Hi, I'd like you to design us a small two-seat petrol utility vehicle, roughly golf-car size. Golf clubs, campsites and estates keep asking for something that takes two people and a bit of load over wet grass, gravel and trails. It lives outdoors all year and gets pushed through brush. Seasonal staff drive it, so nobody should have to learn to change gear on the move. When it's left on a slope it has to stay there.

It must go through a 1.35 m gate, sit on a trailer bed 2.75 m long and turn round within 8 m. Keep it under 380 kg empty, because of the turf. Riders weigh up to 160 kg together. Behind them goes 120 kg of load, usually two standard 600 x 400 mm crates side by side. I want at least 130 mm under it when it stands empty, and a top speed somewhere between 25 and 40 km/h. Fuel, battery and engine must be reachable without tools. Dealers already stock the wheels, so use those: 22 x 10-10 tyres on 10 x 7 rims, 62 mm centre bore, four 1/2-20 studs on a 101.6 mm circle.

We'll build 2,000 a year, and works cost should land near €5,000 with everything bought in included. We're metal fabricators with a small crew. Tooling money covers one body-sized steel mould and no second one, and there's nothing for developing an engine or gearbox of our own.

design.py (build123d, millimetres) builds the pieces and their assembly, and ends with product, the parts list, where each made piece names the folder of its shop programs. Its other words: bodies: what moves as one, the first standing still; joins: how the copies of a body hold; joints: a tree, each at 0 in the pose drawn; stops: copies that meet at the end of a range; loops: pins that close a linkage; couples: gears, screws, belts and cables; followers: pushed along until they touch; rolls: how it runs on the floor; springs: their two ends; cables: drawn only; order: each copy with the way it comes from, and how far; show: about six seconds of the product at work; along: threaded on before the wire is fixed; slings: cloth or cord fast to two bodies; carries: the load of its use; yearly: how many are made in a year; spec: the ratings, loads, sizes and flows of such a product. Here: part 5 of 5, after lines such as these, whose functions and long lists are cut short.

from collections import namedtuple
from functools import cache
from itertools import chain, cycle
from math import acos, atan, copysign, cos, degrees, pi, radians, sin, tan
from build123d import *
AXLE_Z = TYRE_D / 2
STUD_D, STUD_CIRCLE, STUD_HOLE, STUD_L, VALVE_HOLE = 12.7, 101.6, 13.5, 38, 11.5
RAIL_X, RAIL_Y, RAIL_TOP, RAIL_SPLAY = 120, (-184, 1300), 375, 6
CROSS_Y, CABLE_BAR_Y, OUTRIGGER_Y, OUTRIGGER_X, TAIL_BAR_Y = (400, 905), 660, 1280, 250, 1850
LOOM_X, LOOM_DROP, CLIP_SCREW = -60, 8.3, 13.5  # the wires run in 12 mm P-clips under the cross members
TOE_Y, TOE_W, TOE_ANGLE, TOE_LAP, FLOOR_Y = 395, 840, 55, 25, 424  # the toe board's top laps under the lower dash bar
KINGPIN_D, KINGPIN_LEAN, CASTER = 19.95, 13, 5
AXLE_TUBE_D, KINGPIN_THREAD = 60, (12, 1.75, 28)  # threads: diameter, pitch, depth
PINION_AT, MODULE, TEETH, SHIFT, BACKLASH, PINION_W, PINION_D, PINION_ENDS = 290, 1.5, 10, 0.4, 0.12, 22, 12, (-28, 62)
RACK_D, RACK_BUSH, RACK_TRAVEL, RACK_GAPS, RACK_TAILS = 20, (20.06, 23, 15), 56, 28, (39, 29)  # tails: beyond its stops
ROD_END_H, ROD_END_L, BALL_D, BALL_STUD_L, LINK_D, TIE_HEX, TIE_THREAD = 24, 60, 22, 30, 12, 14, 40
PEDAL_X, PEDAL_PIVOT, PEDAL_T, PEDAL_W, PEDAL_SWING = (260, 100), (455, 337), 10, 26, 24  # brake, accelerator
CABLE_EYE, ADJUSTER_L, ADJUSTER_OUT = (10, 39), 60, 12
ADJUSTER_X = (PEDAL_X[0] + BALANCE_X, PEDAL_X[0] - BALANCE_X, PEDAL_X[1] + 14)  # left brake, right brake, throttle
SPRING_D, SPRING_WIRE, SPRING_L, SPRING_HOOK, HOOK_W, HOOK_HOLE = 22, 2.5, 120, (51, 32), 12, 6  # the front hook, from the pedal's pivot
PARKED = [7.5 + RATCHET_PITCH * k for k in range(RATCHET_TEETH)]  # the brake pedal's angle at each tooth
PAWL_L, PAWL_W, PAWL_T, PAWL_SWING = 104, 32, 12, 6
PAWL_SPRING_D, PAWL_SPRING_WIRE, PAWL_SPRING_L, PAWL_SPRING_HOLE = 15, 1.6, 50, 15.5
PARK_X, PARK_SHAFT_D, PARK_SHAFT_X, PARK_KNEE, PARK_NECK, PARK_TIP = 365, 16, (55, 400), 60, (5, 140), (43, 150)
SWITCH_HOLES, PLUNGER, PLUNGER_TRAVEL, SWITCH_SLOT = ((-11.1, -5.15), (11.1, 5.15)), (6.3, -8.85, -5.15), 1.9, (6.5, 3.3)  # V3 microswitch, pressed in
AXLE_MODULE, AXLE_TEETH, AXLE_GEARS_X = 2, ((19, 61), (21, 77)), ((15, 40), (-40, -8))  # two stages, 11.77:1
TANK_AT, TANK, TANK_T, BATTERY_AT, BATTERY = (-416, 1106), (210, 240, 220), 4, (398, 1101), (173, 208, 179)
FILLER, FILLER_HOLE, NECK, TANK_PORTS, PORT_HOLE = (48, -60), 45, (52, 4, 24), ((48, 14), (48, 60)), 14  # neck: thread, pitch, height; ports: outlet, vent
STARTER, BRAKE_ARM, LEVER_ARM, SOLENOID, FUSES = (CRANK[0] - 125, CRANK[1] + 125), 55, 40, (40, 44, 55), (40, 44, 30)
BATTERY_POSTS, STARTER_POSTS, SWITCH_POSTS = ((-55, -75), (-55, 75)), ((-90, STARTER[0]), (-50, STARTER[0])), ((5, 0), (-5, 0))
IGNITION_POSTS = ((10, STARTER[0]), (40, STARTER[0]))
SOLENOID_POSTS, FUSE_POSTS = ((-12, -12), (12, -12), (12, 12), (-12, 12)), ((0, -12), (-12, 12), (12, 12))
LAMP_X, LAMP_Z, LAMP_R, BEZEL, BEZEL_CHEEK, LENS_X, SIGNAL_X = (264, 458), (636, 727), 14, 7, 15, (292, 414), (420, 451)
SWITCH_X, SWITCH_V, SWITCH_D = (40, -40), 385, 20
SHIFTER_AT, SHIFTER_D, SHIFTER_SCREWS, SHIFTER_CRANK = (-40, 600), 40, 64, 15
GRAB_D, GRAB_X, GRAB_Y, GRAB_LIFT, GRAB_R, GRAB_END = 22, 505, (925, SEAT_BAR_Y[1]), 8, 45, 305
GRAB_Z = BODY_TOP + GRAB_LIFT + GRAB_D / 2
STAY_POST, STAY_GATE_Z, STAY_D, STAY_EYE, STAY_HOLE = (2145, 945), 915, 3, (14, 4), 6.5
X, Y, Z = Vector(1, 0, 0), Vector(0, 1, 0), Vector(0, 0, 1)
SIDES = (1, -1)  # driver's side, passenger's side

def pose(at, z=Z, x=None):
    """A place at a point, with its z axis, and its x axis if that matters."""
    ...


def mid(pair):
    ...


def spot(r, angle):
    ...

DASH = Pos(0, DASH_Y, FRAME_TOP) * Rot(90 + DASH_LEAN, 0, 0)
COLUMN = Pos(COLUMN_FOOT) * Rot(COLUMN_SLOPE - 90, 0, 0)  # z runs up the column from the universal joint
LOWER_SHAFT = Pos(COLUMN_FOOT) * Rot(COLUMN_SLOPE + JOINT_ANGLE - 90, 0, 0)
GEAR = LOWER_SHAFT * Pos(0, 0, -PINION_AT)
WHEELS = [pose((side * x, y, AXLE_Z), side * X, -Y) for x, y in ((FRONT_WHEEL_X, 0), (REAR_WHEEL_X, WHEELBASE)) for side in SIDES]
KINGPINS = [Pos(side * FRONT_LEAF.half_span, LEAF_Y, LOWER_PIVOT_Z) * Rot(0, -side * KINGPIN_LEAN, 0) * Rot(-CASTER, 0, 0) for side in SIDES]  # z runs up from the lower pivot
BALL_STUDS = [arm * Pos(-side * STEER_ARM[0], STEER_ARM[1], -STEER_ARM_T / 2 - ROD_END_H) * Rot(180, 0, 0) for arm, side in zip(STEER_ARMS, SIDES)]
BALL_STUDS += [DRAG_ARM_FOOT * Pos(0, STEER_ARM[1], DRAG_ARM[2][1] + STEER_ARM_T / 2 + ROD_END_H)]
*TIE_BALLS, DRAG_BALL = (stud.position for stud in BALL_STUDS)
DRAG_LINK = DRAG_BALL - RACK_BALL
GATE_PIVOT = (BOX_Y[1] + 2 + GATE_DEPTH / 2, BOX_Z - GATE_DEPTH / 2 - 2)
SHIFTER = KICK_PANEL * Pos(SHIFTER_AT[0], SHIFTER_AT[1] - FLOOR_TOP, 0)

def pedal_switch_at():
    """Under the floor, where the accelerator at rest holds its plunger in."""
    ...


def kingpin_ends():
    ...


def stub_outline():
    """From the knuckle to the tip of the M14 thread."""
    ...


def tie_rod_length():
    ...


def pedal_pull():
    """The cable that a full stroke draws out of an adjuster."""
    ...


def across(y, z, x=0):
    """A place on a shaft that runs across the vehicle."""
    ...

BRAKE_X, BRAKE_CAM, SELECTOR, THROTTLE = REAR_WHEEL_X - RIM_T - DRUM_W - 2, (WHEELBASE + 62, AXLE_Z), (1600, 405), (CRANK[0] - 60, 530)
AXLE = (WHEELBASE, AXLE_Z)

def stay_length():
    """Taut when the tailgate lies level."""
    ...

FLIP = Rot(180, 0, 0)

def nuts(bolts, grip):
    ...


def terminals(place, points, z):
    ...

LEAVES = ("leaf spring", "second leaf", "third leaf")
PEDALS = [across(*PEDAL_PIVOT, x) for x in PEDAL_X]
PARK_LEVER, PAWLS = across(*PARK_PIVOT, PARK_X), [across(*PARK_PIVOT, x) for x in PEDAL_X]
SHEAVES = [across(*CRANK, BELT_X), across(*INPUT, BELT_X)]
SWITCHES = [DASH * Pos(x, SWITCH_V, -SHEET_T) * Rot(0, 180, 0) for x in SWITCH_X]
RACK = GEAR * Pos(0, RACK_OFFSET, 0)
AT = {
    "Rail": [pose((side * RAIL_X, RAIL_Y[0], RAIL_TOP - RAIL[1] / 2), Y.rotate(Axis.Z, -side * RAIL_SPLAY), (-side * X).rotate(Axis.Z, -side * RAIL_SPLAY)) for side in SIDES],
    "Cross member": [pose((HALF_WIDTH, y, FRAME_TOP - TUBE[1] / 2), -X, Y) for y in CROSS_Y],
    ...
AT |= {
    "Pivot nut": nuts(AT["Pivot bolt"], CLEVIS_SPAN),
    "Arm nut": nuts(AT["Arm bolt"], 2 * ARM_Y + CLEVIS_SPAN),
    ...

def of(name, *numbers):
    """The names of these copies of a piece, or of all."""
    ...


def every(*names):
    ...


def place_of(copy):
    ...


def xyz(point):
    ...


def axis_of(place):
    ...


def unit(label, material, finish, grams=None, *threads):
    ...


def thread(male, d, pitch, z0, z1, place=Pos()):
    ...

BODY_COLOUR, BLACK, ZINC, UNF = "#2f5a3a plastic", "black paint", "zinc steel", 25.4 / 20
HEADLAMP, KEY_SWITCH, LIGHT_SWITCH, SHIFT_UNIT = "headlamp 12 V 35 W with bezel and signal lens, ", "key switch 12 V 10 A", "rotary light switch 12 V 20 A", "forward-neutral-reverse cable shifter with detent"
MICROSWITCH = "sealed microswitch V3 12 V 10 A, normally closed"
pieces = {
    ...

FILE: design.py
    "Filler neck": unit(f"spin-weld filler neck, 52 mm thread, for a {FILLER_HOLE} hole", "HDPE", "black plastic", None, thread(True, *NECK[:2], 4, NECK[2])),
    "Fuel cap": unit("fuel cap, 52 mm thread, with NBR gasket", "HDPE", "black plastic", None, thread(False, *NECK[:2], 0, -16)),
    "Tank grommet": unit(f"fuel tank grommet for a {PORT_HOLE} hole", "rubber NBR", "black rubber"),
    "Fuel valve": unit("fuel pick-up with anti-siphon valve and 30 micron filter", "acetal (POM)", "black plastic"),
    "Vent valve": unit("roll-over vent valve for a fuel tank", "acetal (POM)", "black plastic"),
    "Battery": unit("lead-acid starter battery 12 V 45 Ah, group 26", "PP", "black plastic", 13000),
    "Solenoid": unit("starter solenoid 12 V 100 A", "steel", ZINC, 300),
    "Fuse block": unit("fuse block 12 V with 10 A and 20 A blade fuses", "PA6", "black plastic", 60),
    "Pedal switch": unit(MICROSWITCH, "PBT", "black plastic"),
    "Switch plunger": unit(MICROSWITCH, "PBT", "red plastic"),
    "Key switch": unit(KEY_SWITCH, "zinc", "chrome", None, thread(True, SWITCH_D, 1, 0, -20)),
    "Key": unit(KEY_SWITCH, "brass", "chrome"),
    "Light switch": unit(LIGHT_SWITCH, "zinc", "chrome", None, thread(True, SWITCH_D, 1, 0, -20)),
    "Light knob": unit(LIGHT_SWITCH, "ABS", "black plastic"),
    "Switch nut": unit("panel nut M20 x 1", "steel", ZINC, None, thread(False, SWITCH_D, 1, 0, 4)),
    "Shifter": unit(SHIFT_UNIT, "PA6", "black plastic"),
    "Shift lever": unit(SHIFT_UNIT, "PA6", "black plastic"),
    **{f"{side} {part}": unit(HEADLAMP + side.lower(), *look) for side in ("Left", "Right")
       for part, look in (("lamp housing", ("ABS", "black plastic")), ("headlamp", ("PC", "white plastic")), ("signal lens", ("PC", "#e8901c plastic")))},
    "Rail gasket": unit("rubber spacer 12 x 24 x 10", "rubber EPDM", "black rubber"),  # holds the body down under the hip rail; it seals nothing

    **{f"{name} plug": unit(f"ribbed plug for tube {size}", "polyethylene", "black plastic")
       for name, size in (("Rail", "dia. 22 x 2"), ("Leg", "dia. 25 x 2"), ("Support", "40 x 25 x 2"), ("Outrigger", "40 x 40 x 3"), ("Tail", "80 x 50 x 3"))},
    "Gate pin": unit("detent pin 6 x 20 with ring", "stainless steel", "stainless steel"),
    "Gate stay": unit(f"wire rope {STAY_D} mm with two eyes, {stay_length():.0f} between them", "wire rope", "stainless steel") | {"flexible": True},
    "Stay spacer": unit("round spacer M6 x 5, bore 6.4, outside 12", "aluminium", "aluminium"),
}
pieces["Kingpin"]["threads"] = [thread(False, *KINGPIN_THREAD[:2], 0, -KINGPIN_THREAD[2], end) for end in kingpin_ends()]
pieces["Stub axle"]["threads"] = [thread(True, 14, 2, stub_outline()[-4][1], stub_outline()[-1][1])]
pieces["Tie rod"]["threads"] = [thread(True, 12, 1.75, z, z + TIE_THREAD) for z in (0, tie_rod_length() - TIE_THREAD)]  # the second is left-handed, as are its rod end and nut

HANDS = (("left", 1), ("right", 2))


def road_wheel(k):
    return [f"{name}-{k}" for name in ("Wheel rim", "Tyre", "Tyre valve")] + of("Lug nut", *range(4 * k - 3, 4 * k + 1))


def each(k, *names):
    return [f"{name}-{k}" for name in names]


def tread(k):
    return of("Pedal plate", k) + of("Pedal screw with thread lock", 2 * k - 1, 2 * k) + of("Pedal pad", k)


# Springs, arms, dampers and the engine pan's link count as frame and stand as at kerb weight; really each wheel rises by BUMP and drops by half of it.
bodies = {"frame": of("Rail")}
for hand, k in HANDS:
    bodies[f"{hand} knuckle"] = (each(k, "Knuckle", "Grease nipple", "Stub axle", "Steering arm", "Stud nut", "Bearing spacer", "Hub washer", "Hub nut") + of("Knuckle bush", k, k + 2) + of("Hub bearing inner", k, k + 2)
                                 + (of("Left-hand end stud") if k == 1 else every("Drag arm", "Ball stud") + of("Stud nut", 3)))
    bodies[f"{hand} front wheel"] = road_wheel(k) + each(k, "Hub", "Dust cap") + of("Hub bearing outer", k, k + 2) + of("Wheel stud", *range(4 * k - 3, 4 * k + 1))
    bodies[f"{hand} brake"] = of("Brake lever", k)
    bodies[f"{hand} gate pin"] = of("Gate pin", k)
bodies |= {
    "brake pedal": every("Pedal lever", "Balance bar", "Balance bearing inner", "Balance bearing outer") + of("Pedal hub", 1) + of("Pedal bush", 1, 2) + tread(1),  # the bar stands square; with one cable slack it rocks up to 6 degrees
    "accelerator": every("Accelerator lever", "Cable bolt", "Cable nut") + of("Pedal hub", 2) + of("Pedal bush", 3, 4) + tread(2),
    "steering": every("Steering wheel", "Armature", "Wheel hub", "Wheel pin", "Steering shaft", "Column bearing inner", "Column spring", "Upper yoke") + of("Cross pin", 1),
    "cross": of("Joint cross"),
    "pinion": every("Pinion", "Pinion pin", "Lower yoke"),
    "rack": every("Rack", "Rack joint") + of("Cross pin", 2, 3),
    "drag link": of("Drag link") + each(2, "Rod end", "Jam nut"),
    "tie rod": each(1, "Tie rod", "Rod end", "Jam nut", "Left-hand rod end", "Left-hand jam nut"),
    "crankshaft": each(1, "Crankshaft", "Drive clutch", "Clutch washer", "Clutch screw with thread lock"),
    "input shaft": each(1, "Input shaft", "Driven clutch") + each(2, "Clutch washer", "Clutch screw with thread lock"),
    "lay shaft": of("Lay shaft"),
    "rear axle": road_wheel(3) + road_wheel(4) + every("Differential", "Axle shaft", "Brake drum"),  # in a bend the differential lets the wheels turn apart
    "parking pawl": every("Park shaft", "Parking pawl", "Park lever") + of("Cross pin")[3:] + tread(3),
    "plunger": of("Switch plunger"),
    "throttle": of("Throttle lever"),
    "shift lever": of("Shift lever"),
    "selector": of("Selector lever"),
    "key": of("Key"),
    "light knob": of("Light knob"),
    "seat": every("Seat board", "Seat cushion", "Seat cover", "Seat hinge", "Hinge screw", "Seat buffer"),
    "tailgate": every("Tailgate", "Stay bolt") + of("Stay nut", 3, 4),
}


def joined(how, firsts, seconds):
    """Each of the first copies to each of the second."""
    return [[a, b, how] for a in firsts for b in seconds]


def paired(how, firsts, seconds):
    """The first copies to the second in turn."""
    return [[a, b, how] for a, b in zip(firsts, cycle(seconds))]


joins = [
    *joined("weld", every("Spring seat", "Nose plate", "Front deck", "Cross member", "Cable bar"), of("Rail")),
    *paired("weld", of("Outrigger"), of("Rail")),
    *paired("weld", 3 * of("Rail packer"), every("Rail", "Outrigger", "Rear rail")),
    *joined("weld", every("Rocker", "Floor"), every("Cross member", "Cable bar")),
    *paired("weld", every("Rear rail") + every("Battery tray", "Tank tray"), of("Outrigger")),
    *joined("weld", every("Rear rail", "Battery tray", "Tank tray"), of("Cross member", 2)),
    *joined("weld", of("Spring lug"), of("Cable bar")),
    *joined("weld", of("Tail bar"), of("Rear rail")),
    *paired("weld", of("Inner fender"), every("Battery tray", "Tank tray")),
    *paired("weld", every("Seat post", "Box post", "Inner fender") + of("Frame clevis", 9, 10) + of("Frame eye"), of("Rear rail")),
    *joined("weld", of("Front seat bar"), of("Seat post", 1, 2)),
    *joined("weld", of("Rear seat bar"), of("Seat post", 3, 4)),
    *joined("weld", of("Box bar", 1), of("Box post", 1, 2)),
    *joined("weld", of("Box bar", 2), of("Box post", 3, 4) + of("Frame clevis", 7, 8)),
    *joined("weld", of("Front deck"), every("Tower post", "Gear bracket", "Nose plate") + of("Frame clevis", 1, 2, 3, 4)),
    *joined("weld", of("Tower bar"), of("Tower post") + of("Frame clevis", 5, 6)),
    *joined("weld", of("Cross member", 1), every("Dash post", "Pedal lug")),
    *joined("weld", of("Floor"), every("Pedal lug", "Lower dash bar")),
    *joined("weld", of("Cross member", 2), of("Frame clevis", 11)),
    *joined("weld", every("Lower dash bar", "Upper dash bar"), of("Dash post")),
    *paired("weld", every("Guard lug", "Fender strip"), of("Dash post")),
    *joined("weld", of("Arm plate", 1), of("Eye", 1, 2, 5) + of("Steel clevis", 1)),
    *joined("weld", of("Arm plate", 2), of("Eye", 3, 4, 6) + of("Steel clevis", 2)),
    *paired("weld", of("Pedal hub") + of("Eye", 7, 8) + of("Steel clevis", 3), every("Pedal lever", "Accelerator lever") + 2 * of("Pan link") + of("Engine pan")),
    *paired("weld", every("Stub axle", "Steering arm"), of("Knuckle")),
    *paired("weld", of("Drag arm"), of("Knuckle", 2)),
    *paired("weld", every("Column plate", "Armature", "Upright"), every("Column tube", "Wheel hub", "Runner")),
    *joined("weld", every("Left hoop", "Right hoop", "Guard leg"), of("Guard tube")),
    *joined("weld", of("Guard leg"), of("Guard plate")),
    *joined("weld", of("Column collar"), of("Column tube")),
    *joined("weld", of("Grille panel"), of("Cowl")),  # with hot air and PP rod
    *joined("weld", every("Gate post", "Sill", "Corner angle"), of("Cargo box")),
    *joined("weld", of("Gate post"), of("Sill")),
    *joined("weld", of("Filler neck"), of("Fuel tank")),  # spun in
    *joined("weld", of("Rail bush"), of("Hip rail")),
    *paired("crimp", of("Large rivet nut"), 3 * of("Cable bar") + 2 * of("Lower dash bar") + 2 * of("Upper dash bar") + of("Box bar", 1, 1, 2, 2)),
    *paired("crimp", of("Small rivet nut"), 2 * of("Front seat bar") + 2 * of("Rear seat bar")),
    *paired("press", every("Support plug", "Leg plug", "Rail plug", "Rail gasket"), 2 * of("Runner") + every("Upright", "Guard leg") + 2 * of("Hip rail") + of("Rail bush")),
    *paired("press", every("Outrigger plug", "Tail plug"), every("Outrigger", "Rear rail")),
    *paired("press", of("Pivot bush"), of("Eye") + 2 * of("Front leaf spring") + 2 * of("Rear leaf spring") + of("Frame eye")),
    *paired("press", of("Knuckle bush"), of("Knuckle")),
    *paired("press", of("Pedal bush"), of("Pedal hub", 1, 1, 2, 2) + of("Pedal lug", 1, 4, 5)),
    *paired("press", every("Balance bearing outer", "Balance bearing inner"), every("Pedal lever", "Balance bar")),
    *paired("press", every("Hub bearing outer", "Dust cap"), of("Hub")),
    *joined("press", of("Wheel stud", 1, 2, 3, 4), of("Hub", 1)),
    *joined("press", of("Wheel stud", 5, 6, 7, 8), of("Hub", 2)),
    *paired("press", every("Tyre", "Tyre valve"), of("Wheel rim")),  # air seats the beads, and the valve is pulled in until it snaps
    *paired("press", of("Column bearing outer"), of("Column collar")),
    *joined("press", of("Column bearing inner") + of("Wheel pin") + of("Cross pin", 1), of("Steering shaft")),
    *joined("press", every("Pinion bush", "Rack bush"), of("Gear housing")),
    *joined("clamp", of("Rack bellows"), of("Gear housing")),  # by its ear clamp
    *paired("press", of("Pinion pin") + of("Cross pin")[1:], of("Pinion") + 2 * of("Rack") + 5 * of("Park shaft")),
    *paired("press", every("Fuel valve", "Vent valve"), of("Tank grommet")),
    *paired("glue", every("Floor mat", "Kick strip", "Pedal pad", "Seat cover", "Backrest", "Seat buffer"), every("Floor", "Rear body", "Pedal plate", "Seat board", "Back board") + 4 * of("Seat board")),
    *chain(*[joined("glue", every(f"{hand} headlamp", f"{hand} signal lens"), of(f"{hand} lamp housing")) for hand in ("Left", "Right")]),
    *paired("glue", of("Tray pad"), every("Tank tray", "Battery tray")),
    *paired("glue", every("Seat cover", "Backrest cover"), every("Seat cushion", "Backrest")),
    *joined("sew", of("Back panel"), of("Backrest cover")),
    *paired("glue", of("Side pad"), [copy for copy in every("Tank tray", "Battery tray", "Tank strap", "Battery strap") for _ in SIDES]),
    *joined("overmould", of("Steering wheel"), every("Armature", "Wheel hub")),
    *joined("snap", every("Left lamp housing", "Right lamp housing"), of("Cowl")),
    *joined("snap", of("Tank grommet"), of("Fuel tank")),
]


def joint(name, place, limits=None, on="frame", kind="hinge", way=None, **more):
    """The joint of the body of that name, about the z axis of a place."""
    return {"name": name, "type": kind, "on": on, "moves": name, "at": xyz(place), "axis": xyz(way) if way else axis_of(place), **({"range": limits} if limits else {}), **more}


PER_DEGREE = pi * MODULE * TEETH / 360  # the rack's travel
LOCK, SEAT_OPEN, SHIFT_SWING = 430, 78, 30
OVER_TOOTH = PARKED[3] + 0.4  # a hooked tooth lets the pawl in and out only with the pedal a little past it

joints = [  # knuckles, ball joints and the levers of engine and transaxle do not turn all round: they go as far as their rod or cable takes them
    joint("steering", COLUMN, [-LOCK, LOCK]),
    joint("cross", COLUMN, on="steering", way=X),
    joint("pinion", GEAR),
    joint("rack", RACK, [-RACK_TRAVEL, RACK_TRAVEL], kind="slide", way=X),
    joint("drag link", place_of("Drag link-1"), on="rack", kind="ball"),
    *[joint(f"{hand} knuckle", place_of(f"Kingpin-{k}")) for hand, k in HANDS],
    joint("tie rod", Pos(TIE_BALLS[1]), on="right knuckle", kind="ball", way=X),
    *[joint(f"{hand} front wheel", WHEELS[k - 1], on=f"{hand} knuckle", way=X) for hand, k in HANDS],
    joint("rear axle", across(*AXLE)),
    joint("lay shaft", place_of("Lay shaft-1")),
    joint("crankshaft", SHEAVES[0]),
    joint("input shaft", SHEAVES[1]),
    joint("brake pedal", PEDALS[0], [0, PEDAL_SWING]),
    joint("accelerator", PEDALS[1], [0, PEDAL_SWING]),
    *[joint(f"{hand} brake", place_of(f"Brake lever-{k}"), way=-X) for hand, k in HANDS],
    joint("parking pawl", PAWLS[0], [0, PAWL_SWING], after={"brake pedal": OVER_TOOTH}),  # set with the brake down; either of the other pedals frees it
    joint("plunger", pedal_switch_at() * pose(PLUNGER, -Y), [0, PLUNGER_TRAVEL], kind="slide"),
    joint("throttle", place_of("Throttle lever-1")),
    joint("shift lever", SHIFTER, [-SHIFT_SWING, SHIFT_SWING], holds_by=every("Shifter", "Shift lever")),
    joint("selector", place_of("Selector lever-1")),
    joint("key", SWITCHES[0], [-60, 0], holds_by=every("Key switch", "Key")),
    joint("light knob", SWITCHES[1], [-60, 0], holds_by=every("Light switch", "Light knob")),
    joint("seat", across(GRAB_Y[0], GRAB_Z), [0, SEAT_OPEN], holds_by="hand"),
    *[joint(f"{hand} gate pin", place_of(f"Gate pin-{k}"), [0, 60], kind="slide", loose=True) for hand, k in HANDS],
    joint("tailgate", across(*GATE_PIVOT), [0, 90], way=-X, holds_by="hand", after={"left gate pin": 60, "right gate pin": 60}),
]
loops = [
    {"between": ["cross", "pinion"], "at": xyz(LOWER_SHAFT * Pos(0, 15, 0)), "axis": xyz(Plane(GEAR).y_dir)},
    {"between": ["drag link", "right knuckle"], "type": "ball", "at": xyz(DRAG_BALL), "axis": xyz(Z)},
    {"between": ["tie rod", "left knuckle"], "type": "ball", "at": xyz(TIE_BALLS[0]), "axis": xyz(Z)},
]
couples = [
    {"follows": "rack", "drive": "pinion", "ratio": -PER_DEGREE, "between": every("Rack", "Pinion")},
    # The variator stands in low ratio; really it lets the belt go at rest and closes up to 1:1, which gives 32 km/h at 3600 rpm.
    {"follows": "input shaft", "drive": "crankshaft", "between": every("Driven clutch", "Drive clutch"), "belt": "Drive belt-1"},
    # The transaxle stands in forward gear; its neutral, its reverse and the travel of its brake shoes are not drawn.
    {"follows": "lay shaft", "drive": "input shaft", "ratio": -AXLE_TEETH[0][0] / AXLE_TEETH[0][1], "between": every("Lay shaft", "Input shaft")},
    {"follows": "rear axle", "drive": "lay shaft", "ratio": -AXLE_TEETH[1][0] / AXLE_TEETH[1][1], "between": every("Differential", "Lay shaft")},
    *[{"follows": f"{hand} brake", "drive": "brake pedal", "ratio": degrees(pedal_pull() / BRAKE_ARM) / PEDAL_SWING, "cable": True} for hand, k in HANDS],
    {"follows": "throttle", "drive": "accelerator", "ratio": degrees(pedal_pull() / LEVER_ARM) / PEDAL_SWING, "cable": True},
    {"follows": "selector", "drive": "shift lever", "ratio": SHIFTER_CRANK / LEVER_ARM, "cable": True},
]
followers = [{"joint": "plunger", "between": every("Switch plunger", "Accelerator lever"), "toward": 1}]
stops = [
    *[{"joint": "rack", "at": side * RACK_TRAVEL, "between": [pin, "Gear housing-1"]} for side, pin in zip(SIDES, of("Cross pin", 2, 3))],
    *[{"joint": name, "at": at, "between": every(lever, "Floor")} for name, lever, swing in
      (("brake pedal", "Pedal lever", PEDAL_SWING), ("accelerator", "Accelerator lever", PEDAL_SWING), ("parking pawl", "Park lever", PAWL_SWING)) for at in (0, swing)],
    {"joint": "seat", "at": 0, "between": ["Seat buffer-1", "Rear body-1"]},
    {"joint": "seat", "at": SEAT_OPEN, "between": every("Seat cover", "Steering wheel")},
]
springs = [{"copy": copy, "from": [body, xyz(place_of(copy))], "to": ["frame", xyz(place_of(copy) * Pos(0, 0, length))]} for copy, body, length in (
    ("Pedal spring-1", "brake pedal", SPRING_L), ("Pedal spring-2", "accelerator", SPRING_L), ("Pawl spring-1", "parking pawl", PAWL_SPRING_L))]
slings = [[copy, "frame", body] for name, body in (("Gate stay", "tailgate"), ("Rack bellows", "rack")) for copy in of(name)]  # each is fast at both ends, and folds


# Wiring, hose and control cables run through places whose z axis points their way

def cable(d, colour, *stations, start="frame", end="frame"):
    owners = [start] + ["frame"] * (len(stations) - 2) + [end]
    return {"d": d, "finish": f"{colour} rubber", "through": [[owner, xyz(place), axis_of(place)] for owner, place in zip(owners, stations)]}


def back(*stations):
    return [place * FLIP for place in reversed(stations)]


def loom(lane):
    """From the battery's side, under the floor, up to the dash."""
    x, z = LOOM_X + 3.1 * (lane % 3 - 1), RAIL_TOP - LOOM_DROP + 3.1 * (lane // 3 - 0.5)
    clips = [pose((x, y + side * 25, z), -Y) for y in CROSS_Y[::-1] for side in SIDES]
    return [pose((250, 990 + 4 * lane, 520), -X), pose((x, 970, 420), -Z), *clips, pose((x, 185, 560), Z)]


def sheath(k, x):
    """From a pedal through an adjuster. The cable's nipple in the balance bar, or its eye under the accelerator's bolt, is not drawn."""
    return [pose((x, PEDAL_PIVOT[0] + CABLE_EYE[0] + 6, PEDAL_PIVOT[1] + CABLE_EYE[1]), Y), *(AT["Cable adjuster"][k] * Pos(0, 0, z) for z in (-ADJUSTER_L, 20))]


MINUS, PLUS = terminals(place_of("Battery-1"), BATTERY_POSTS, BATTERY[2] + 18)
COIL_IN, COIL_OUT, MAIN_IN, MAIN_OUT = terminals(place_of("Solenoid-1"), SOLENOID_POSTS, SOLENOID[2] + 12)
FEED, START_FUSE, LAMP_FUSE = terminals(place_of("Fuse block-1"), FUSE_POSTS, FUSES[2] + 12)
STARTER_OUT, STARTER_IN, IGNITION_OUT, IGNITION_IN = terminals(Pos(), STARTER_POSTS + IGNITION_POSTS, STARTER[1] + 72)
(KEY_IN, KEY_OUT), (LIGHT_IN, LIGHT_OUT) = (nuts(terminals(place, SWITCH_POSTS, 0), 46) for place in SWITCHES)
PEDAL_IN, PEDAL_OUT = (place_of("Pedal switch-1") * pose((x, 16, PLUNGER[2]), Y) for x in (6, -9))
LAMPS = [[pose((side * (mid(LAMP_X) + x), 24, mid(LAMP_Z)), Y) for x in (-10, 10)] for side in SIDES]
cables = [
    cable(8, "red", PLUS, *back(MAIN_IN)),
    cable(8, "red", MAIN_OUT, pose((230, 1120, 620), -X), *back(STARTER_IN)),
    cable(8, "black", STARTER_OUT, pose((230, 1010, 640), X), *back(MINUS)),
    cable(3, "red", MAIN_IN, *back(FEED)),
    cable(3, "red", START_FUSE, pose((296, 1150, 540), -Y), *loom(0), *back(KEY_IN)),
    cable(3, "yellow", KEY_OUT, *back(*loom(1)[4:]), pose((40, 600, 402), X), *back(PEDAL_IN)),
    cable(3, "yellow", PEDAL_OUT, pose((50, 590, 355), -X), *back(*loom(2)[:4]), pose((292, 1150, 540), Y), *back(COIL_IN)),
    cable(3, "black", COIL_OUT, pose((320, 1100, 655), -Y), *back(MINUS)),
    cable(3, "yellow", COIL_IN, pose((230, 1170, 580), -X), *back(IGNITION_IN)),  # the engine stops when the pedal is let go or the key is off
    cable(3, "black", IGNITION_OUT, pose((-40, STARTER[0] + 25, 560), -X), *back(STARTER_OUT)),
    cable(3, "red", LAMP_FUSE, pose((300, 1150, 540), -Y), *loom(3), *back(LIGHT_IN)),
    *[cable(3, "blue", LIGHT_OUT, pose((side * 200, 130, 700), side * X), *back(live)) for side, (live, _) in zip(SIDES, LAMPS)],
    *[cable(3, "black", earth, pose((side * 200, 150, 680), -side * X), *back(*loom(4 + k)), pose((300, 1012 + 4 * k, 650), X), *back(MINUS)) for k, (side, (_, earth)) in enumerate(zip(SIDES, LAMPS))],
    cable(11, "black", place_of("Fuel valve-1") * pose((25, 0, 12), X), across(*THROTTLE, -165)),  # the fuel hose, without its two clips
    cable(8, "black", place_of("Vent valve-1") * pose((25, 0, 12), X), pose((TANK_AT[0] - 40, 1245, 610), -X), *(pose((-534, 1240, z), -Z) for z in (480, 360))),  # the vent ends under the body
    *[cable(4, "black", *sheath(k - 1, ADJUSTER_X[k - 1]), pose((290, 790, 290), Y - Z), pose((side * 250, 890, 240), Y), pose((side * 260, 1480, 205), Y),
            *(pose((side * (BRAKE_X - 7), BRAKE_CAM[0] - y, AXLE_Z - BRAKE_ARM), Y) for y in (80, 0)), start="brake pedal", end=f"{hand} brake") for side, (hand, k) in zip(SIDES, HANDS)],
    cable(4, "black", *sheath(2, PEDAL_X[1] + PEDAL_T / 2 + 3), pose((70, 890, 362), Y), pose((20, 965, 480), Z), pose((-57, 1060, THROTTLE[1] + LEVER_ARM), Y), pose((-57, THROTTLE[0], THROTTLE[1] + LEVER_ARM), Y),
          start="accelerator", end="throttle"),
    cable(4, "black", *(SHIFTER * pose((-x, SHIFTER_CRANK, -38), -X) for x in (0, 80)), pose((-215, 1050, 480), Y), pose((-200, 1400, 445), Y),
          *(pose((-73, SELECTOR[0] - y, SELECTOR[1] + LEVER_ARM), Y) for y in (80, 0)), start="shift lever", end="selector"),
]


# Order of assembly

def put(copies, way=Z, travel=300, **more):
    return [{"put": copies, "from": xyz(Vector(way).normalized()), "travel": travel, **more}]


def lead(copies, *moves):
    return [{"put": copies, "path": [xyz(move) for move in moves]}]


def fit(copies, travel=100, sign=1):
    """One by one, each along its own z axis."""
    return [step for copy in copies for step in put([copy], sign * Plane(place_of(copy)).z_dir, travel)]


def both(copies, travel=300, sign=1):
    """A pair, each from its own side."""
    return [step for copy, side in zip(copies, cycle(SIDES)) for step in put([copy], sign * side * X, travel)]


def group(name, first, *steps):
    return [{"group": name, "steps": [{"put": first}, *chain(*steps)]}]


def pivot(*numbers):
    return fit(of("Pivot bolt", *numbers), 85) + fit(of("Pivot nut", *numbers), 25)


def front_corner(hand, k):
    out, eyes, king = SIDES[k - 1] * X, (2 * k - 1, 2 * k), Plane(KINGPINS[k - 1])
    return [
        *group(f"{hand} arm", of("Arm plate", k), put(of("Eye", *eyes), -out), put(of("Eye", k + 4), out), put(of("Steel clevis", k)), fit(of("Pivot bush", eyes[0], k + 4)), fit(of("Pivot bush", eyes[1]), sign=-1)),
        *put([f"@{hand} arm"], out), *lead(of("Arm spacer", k), 60 * Z, -300 * Y), *lead(of("Arm bolt", k), 240 * Y, -400 * Z), *fit(of("Arm nut", k), 25),
        *group(f"{hand} upright", of("Knuckle", k), fit(of("Stub axle", k)), put(of("Steering arm", k) + of("Drag arm") * (k == 2), king.y_dir), fit(of("Knuckle bush", k, k + 2) + each(k, "Grease nipple", "Kingpin"), 200),
               put(of("Kingpin clevis", k), king.z_dir), put(of("Kingpin clevis", k + 2), -king.z_dir), fit(of("Kingpin screw with thread lock", k, k + 2))),
        *put([f"@{hand} upright"], out), *put(of("Pivot nut", k), out), *fit(of("Pivot bolt", k), 85), *pivot(k + 2),
        *lead(each(k, "Front damper", "Front damper rod"), 30 * out + 8 * Z, 300 * out + 100 * Z), *pivot(12 + 2 * k, 13 + 2 * k),
        *group(f"{hand} hub", of("Hub", k), fit(of("Wheel stud", *range(4 * k - 3, 4 * k + 1))), put(each(k, "Hub bearing inner", "Hub bearing outer"), -out),
               put(of("Bearing spacer", k), out), put(each(k + 2, "Hub bearing inner", "Hub bearing outer"), out)),
        *put([f"@{hand} hub"], out), *fit(of("Hub washer", k)), *fit(of("Hub nut", k)), *fit(of("Dust cap", k)),
    ]


def leaf_pack(name, end, k, short_side, *bushes):
    """A spring's three leaves on their centre bolt; k counts the springs at that end."""
    bolt = k + (end == "Rear")
    return group(name, of(f"{end} leaf spring", k), fit(of("Pivot bush", *bushes)), *[put(of(f"{end} {leaf}", k), short_side) for leaf in LEAVES[1:]], fit(each(bolt, "Centre bolt", "Centre nut")))


def pedal(k, lever, *steps):
    """Its lever is threaded up through the floor, and gets its plate there."""
    return [*group(f"pedal {k}", of(lever), fit(of("Pedal hub", k) + of("Pedal bush", 2 * k - 1, 2 * k) + of("Pedal sleeve", k)), *steps),
            *lead([f"@pedal {k}"], (0, -14, -35), (0, 30, -85), -200 * Z), *pivot(k + 4), *fit(tread(k))]


def under_floor(name):
    """Onto the cable bar from behind, past the rail."""
    return [step for k in (2, 1, 3) for step in lead(of(name, k), 70 * Y, 40 * X, -300 * Z)]


def wheel(k):
    """The tyre does not slide on: its beads are levered over the flange by way of the well."""
    return [*group(f"wheel {k}", of("Wheel rim", k), fit(of("Tyre valve", k), 30, -1), fit(of("Tyre", k), 300)),
            *put([f"@wheel {k}"], SIDES[(k - 1) % 2] * X), *fit(road_wheel(k)[3:], 150)]


UP_COLUMN, UP_GEAR, UP_SEAT = Plane(COLUMN).z_dir, Plane(GEAR).z_dir, 60
order = [
    # the welded frame
    {"put": of("Spring seat")}, *put(of("Rail")), *put(of("Nose plate"), -Y), *put(every("Front deck", "Cross member", "Cable bar", "Outrigger")), *put(of("Rail packer")), *put(of("Floor")), *put(of("Rear rail")),
    *put(every("Battery tray", "Tank tray")), *put(every("Tail bar", "Seat post", "Box post", "Tower post", "Gear bracket", "Dash post") + of("Frame clevis", 1, 2, 3, 4)),
    *put(every("Front seat bar", "Rear seat bar", "Box bar", "Tower bar", "Upper dash bar")), *put(of("Lower dash bar"), -Plane(DASH).z_dir), *both(every("Guard lug", "Fender strip", "Rocker", "Inner fender")),
    *put(of("Frame clevis", 5, 6), -Y), *put(of("Frame clevis", *range(7, 12)) + every("Spring lug", "Pedal lug"), -Z, 500), *both(of("Frame eye")),
    *both(of("Pivot bush", 15, 16)), *fit(of("Pedal bush", 5, 6, 7), 15), *under_floor("Large rivet nut"), *fit(every("Large rivet nut", "Small rivet nut")[3:], 30), *fit(every("Loom clip", "Clip screw", "Outrigger plug", "Tail plug")),
    # front suspension and steering gear
    *leaf_pack("front spring", "Front", 1, Z, 9, 10), *put(["@front spring"], -Z),
    *put(of("Clamp plate", 1), -Z), *fit(of("Clamp bolt")), *lead(of("Clamp nut"), 55 * Z, 150 * Y, -300 * Z),
    *front_corner("left", 1), *front_corner("right", 2),
    *group("track rod", of("Tie rod"), fit(each(1, "Left-hand jam nut", "Jam nut"), 60, -1), put(every("Left-hand rod end", "Left-hand end stud"), X), put(each(1, "Rod end", "Ball stud"), -X)),
    *put(["@track rod"], -Z.rotate(Axis.X, -CASTER)),
    *group("gear", of("Gear housing"), fit(of("Rack bush")), put(of("Rack"), -X), fit(every("Pinion", "Pinion bush", "Rack yoke", "Yoke spring", "Yoke plug with thread lock") + of("Cross pin", 2, 3)),
           fit(of("Rack bellows")), put(every("Rack joint", "Drag link"), -X),
           fit(of("Jam nut", 2), 60, -1), put(each(2, "Rod end", "Ball stud"), DRAG_LINK)),
    *lead(["@gear"], 35 * Plane(BALL_STUDS[2]).z_dir, 500 * Z), *fit(of("Gear screw with thread lock"), 35), *fit(of("Stud nut"), 20),
    *lead(every("Upper yoke", "Joint cross", "Lower yoke"), 36 * UP_GEAR, -50 * Y, 500 * Z), *fit(of("Pinion pin")),
    *group("steering wheel", of("Wheel hub"), fit(of("Armature")), [{"put": of("Steering wheel"), "in_place": "poured"}]),  # foamed round its core in a mould
    *group("column", of("Column tube"), put(of("Column plate"), -UP_COLUMN), fit(of("Column collar"), sign=-1), put(each(1, "Column bearing inner", "Column bearing outer"), -UP_COLUMN),
           put(each(2, "Column bearing inner", "Column bearing outer"), UP_COLUMN), fit(of("Steering shaft"), 700)),
    *put(["@column"], UP_COLUMN), *fit(of("Column bolt with thread lock")), *fit(of("Cross pin", 1)),
    # pedals
    *put(of("Floor mat")), *pedal(1, "Pedal lever", put(every("Balance bearing inner", "Balance bearing outer"), X), fit(of("Balance bar"))), *pedal(2, "Accelerator lever", fit(every("Cable bolt", "Cable nut"))),
    *lead(every("Pedal switch", "Switch plunger"), 10 * Y, -300 * Z), *fit(every("Switch screw", "Pedal switch nut"), 30),
    *under_floor("Adjuster nut"), *under_floor("Cable adjuster"),
    *fit(of("Pawl spring"), sign=-1), *lead(of("Parking pawl"), -45 * Y, -400 * Z), *lead(of("Park lever"), (0, *spot(PARK_KNEE, 90 - TOE_ANGLE)), (0, 300, 0)),
    *put(of("Park shaft"), X, 340), *fit(of("Cross pin")[3:], 40), *fit(tread(3)), *put(of("Pedal spring"), -Z),
    # the drive, built aside and hung under the frame
    *leaf_pack("left spring", "Rear", 1, -Z, 11, 13), *leaf_pack("right spring", "Rear", 2, -Z, 12, 14),
    *group("link", of("Pan link"), put(of("Eye", 7)), put(of("Eye", 8), -Z), fit(of("Pivot bush", 7, 8))),
    *group("drive", of("Engine pan"), put(of("Steel clevis", 3)), put(["@link"]), pivot(22), put(every("Engine", "Crankshaft", "Throttle lever"), Z, 500),
           put(every("Transaxle", "Input shaft", "Lay shaft", "Differential", "Axle shaft", "Brake lever", "Selector lever"), Y), fit(of("Pan bolt with thread lock")), fit(every("Drive clutch", "Driven clutch")), fit(of("Clutch washer")), fit(of("Clutch screw with thread lock")),
           [{"put": of("Drive belt"), "in_place": "wound"}],  # endless, and rolled over the driven sheave's rim
           put(["@left spring"]), put(["@right spring"]),
           put(of("Clamp plate", 2, 3)), put(of("U-bolt"), -Z), fit(of("U-bolt nut")), fit(of("Brake drum"))),
    *put(["@drive"], -Z, 600), *lead(of("Pivot bolt", 7), 125 * X, -100 * Y, -400 * Z), *lead(of("Pivot nut", 7), -70 * X, -100 * Y, -400 * Z),
    *pivot(8, 9), *fit(of("Shackle"), 40), *pivot(10, 11, 12, 13),
    *lead(each(1, "Rear damper", "Rear damper rod"), 50 * Y, -500 * Z), *lead(each(2, "Rear damper", "Rear damper rod"), 50 * Y, -500 * Z), *pivot(18, 19, 20, 21),
    *put(of("Tray pad") + of("Side pad", 1, 2, 3, 4), Z, 400), *put(every("Battery", "Solenoid", "Fuse block"), Z, 400),
    *group("tank", of("Fuel tank"), fit(every("Filler neck", "Fuel cap", "Tank grommet", "Fuel valve", "Vent valve"), 250)), *put(["@tank"], Z, 400),
    *group("tank strap", of("Tank strap"), put(of("Side pad", 5, 6), -Z)), *group("battery strap", of("Battery strap"), put(of("Side pad", 7, 8), -Z)),
    *put(["@tank strap"], Z, 400), *put(["@battery strap"], Z, 400), *fit(of("Tray screw"), 30),
    # dash, cowl and guard
    *group("dash", of("Dash panel"), put(every("Key switch", "Key"), -Plane(DASH).z_dir), put(every("Light switch", "Light knob"), -Plane(DASH).z_dir), fit(of("Switch nut"))),
    *put(["@dash"], -Plane(DASH).z_dir, 100), *fit(of("Dash screw")), *fit(of("Column spring")), *put(["@steering wheel"], UP_COLUMN), *fit(of("Wheel pin")),
    *put(of("Apron"), Z, 400), *fit(of("Apron screw"), 250),
    *group("nose", of("Cowl"), put(of("Grille panel"), Y - 0.2 * Z, 600), *[put(every(f"{hand} lamp housing", f"{hand} headlamp", f"{hand} signal lens"), -Y) for hand in ("Left", "Right")]),
    *put(["@nose"], Z, 500), *put(of("Dash trim"), Z, 500), *fit(of("Trim screw")), *fit(of("Guard spacer")),
    *group("guard", of("Guard tube"), put(every("Left hoop", "Right hoop")), put(of("Guard leg"), -Z), put(of("Guard plate"), Y), fit(of("Leg plug"))),
    *put(["@guard"], -Y, 500), *fit(of("Guard bolt"), 110), *fit(of("Guard nut"), 30), *fit(of("Bumper")), *fit(of("Bumper bolt"), 130), *fit(of("Bumper nut"), 25),
    # rear body, seat and box
    *group("body", of("Rear body"), fit(every("Fender flare", "Kick strip")), fit(of("Body screw", *range(1, 9))), fit(of("Body nut", *range(1, 9)))),
    *put(["@body"], Z, 400), *put(every("Shifter", "Shift lever"), Plane(SHIFTER).z_dir, 100), *fit(of("Body screw", 9, 10)),
    *lead(of("Body nut", 9, 10), -20 * Plane(SHIFTER).z_dir, 70 * Y, 400 * Z),
    *group("hip rail", of("Hip rail"), fit(of("Rail bush")), fit(of("Rail plug")), fit(of("Rail gasket"), sign=-1)), *put(["@hip rail"]), *fit(of("Rail bolt with thread lock")),
    *group("cushion", of("Seat cushion"), [{"put": of("Seat cover"), "in_place": "wound"}]),  # pulled round the foam, and sewn shut under it
    *group("seat", of("Seat board"), put(every("Seat hinge", "Seat buffer"), -Z), fit(of("Hinge screw")), put(["@cushion"])),
    *put(["@seat"], (0, *spot(1, UP_SEAT)), 600, turn={"at": [0, GRAB_Y[0], GRAB_Z], "axis": xyz(X), "angle": UP_SEAT}),  # hooked on, then let down
    *fit(of("Box spacer")),
    *group("left support", of("Runner", 1), put(of("Upright", 1)), fit(of("Support plug", 1, 3, 5))), *group("right support", of("Runner", 2), put(of("Upright", 2)), fit(of("Support plug", 2, 4, 6))),
    *put(["@left support"]), *put(["@right support"]),
    *group("box", of("Cargo box"), put(every("Gate post"), -Z), put(of("Sill"), -Z), lead(of("Corner angle"), 30 * Y, 300 * Z)), *put(["@box"]), *fit(of("Box bolt with thread lock")),

    *group("back", of("Back board"), fit(every("Backrest", "Backrest cover")), fit(of("Back panel"), sign=-1)), *put(["@back"], Z, 400), *fit(of("Back screw"), 45),
    *group("gate", of("Tailgate"), fit(of("Stay bolt"))), *put(["@gate"], Y), *put(of("Gate nut"), -Z), *fit(every("Gate bolt with thread lock", "Gate pin", "Post bolt", "Stay spacer")),
    *both(of("Gate stay"), 50, -1), *fit(of("Stay nut")),
    *wheel(1), *wheel(2), *wheel(3), *wheel(4),
]

product = {
    "name": "Two-seat off-road utility vehicle", "yearly": 2000, "pieces": pieces, "bodies": bodies, "joins": joins, "joints": joints,
    "loops": loops, "couples": couples, "followers": followers, "stops": stops, "springs": springs, "slings": slings, "cables": cables, "order": order,
    "rolls": {"along": [0, -1, 0], "driven_by": "rear axle",
              "wheels": [["left front wheel", "Tyre-1"], ["right front wheel", "Tyre-2"], ["rear axle", "Tyre-3"], ["rear axle", "Tyre-4"]]},
    "carries": [{"on": of("Seat cover"), "newtons": 1800}, {"on": of("Cargo box"), "newtons": 1335}],
    "spec": {"size": [2473, 1221, 1303], "grams": 346000, "volts": 12, "mates": [["Hub-1", f"PCD {STUD_CIRCLE}"]],
             "work": [{"drive": "steering", "by": "hand", "out": "left knuckle", "travel": 70}, {"drive": "brake pedal", "by": "foot", "out": "left brake", "travel": 17}],
             "loads": [{"joint": "steering", "newton_metres": 37}, {"joint": "brake pedal", "newtons": 700}]},
    "show": [
        {"move": {"key": -60, "light knob": -60, "shift lever": SHIFT_SWING}, "seconds": 0.6},
        {"light": True, "seconds": 0.4},
        {"move": {"accelerator": PEDAL_SWING, "steering": 380}, "seconds": 1},
        {"move": {"steering": -380}, "seconds": 1.2},
        {"move": {"steering": 0}, "seconds": 0.6},
        {"move": {"crankshaft": 7200}, "seconds": 2, "steady": True},
        {"move": {"accelerator": 0, "brake pedal": OVER_TOOTH}, "seconds": 0.5},
        {"move": {"parking pawl": PAWL_SWING}, "seconds": 0.3},
        {"move": {"brake pedal": PARKED[3]}, "seconds": 0.2},
    ],
}
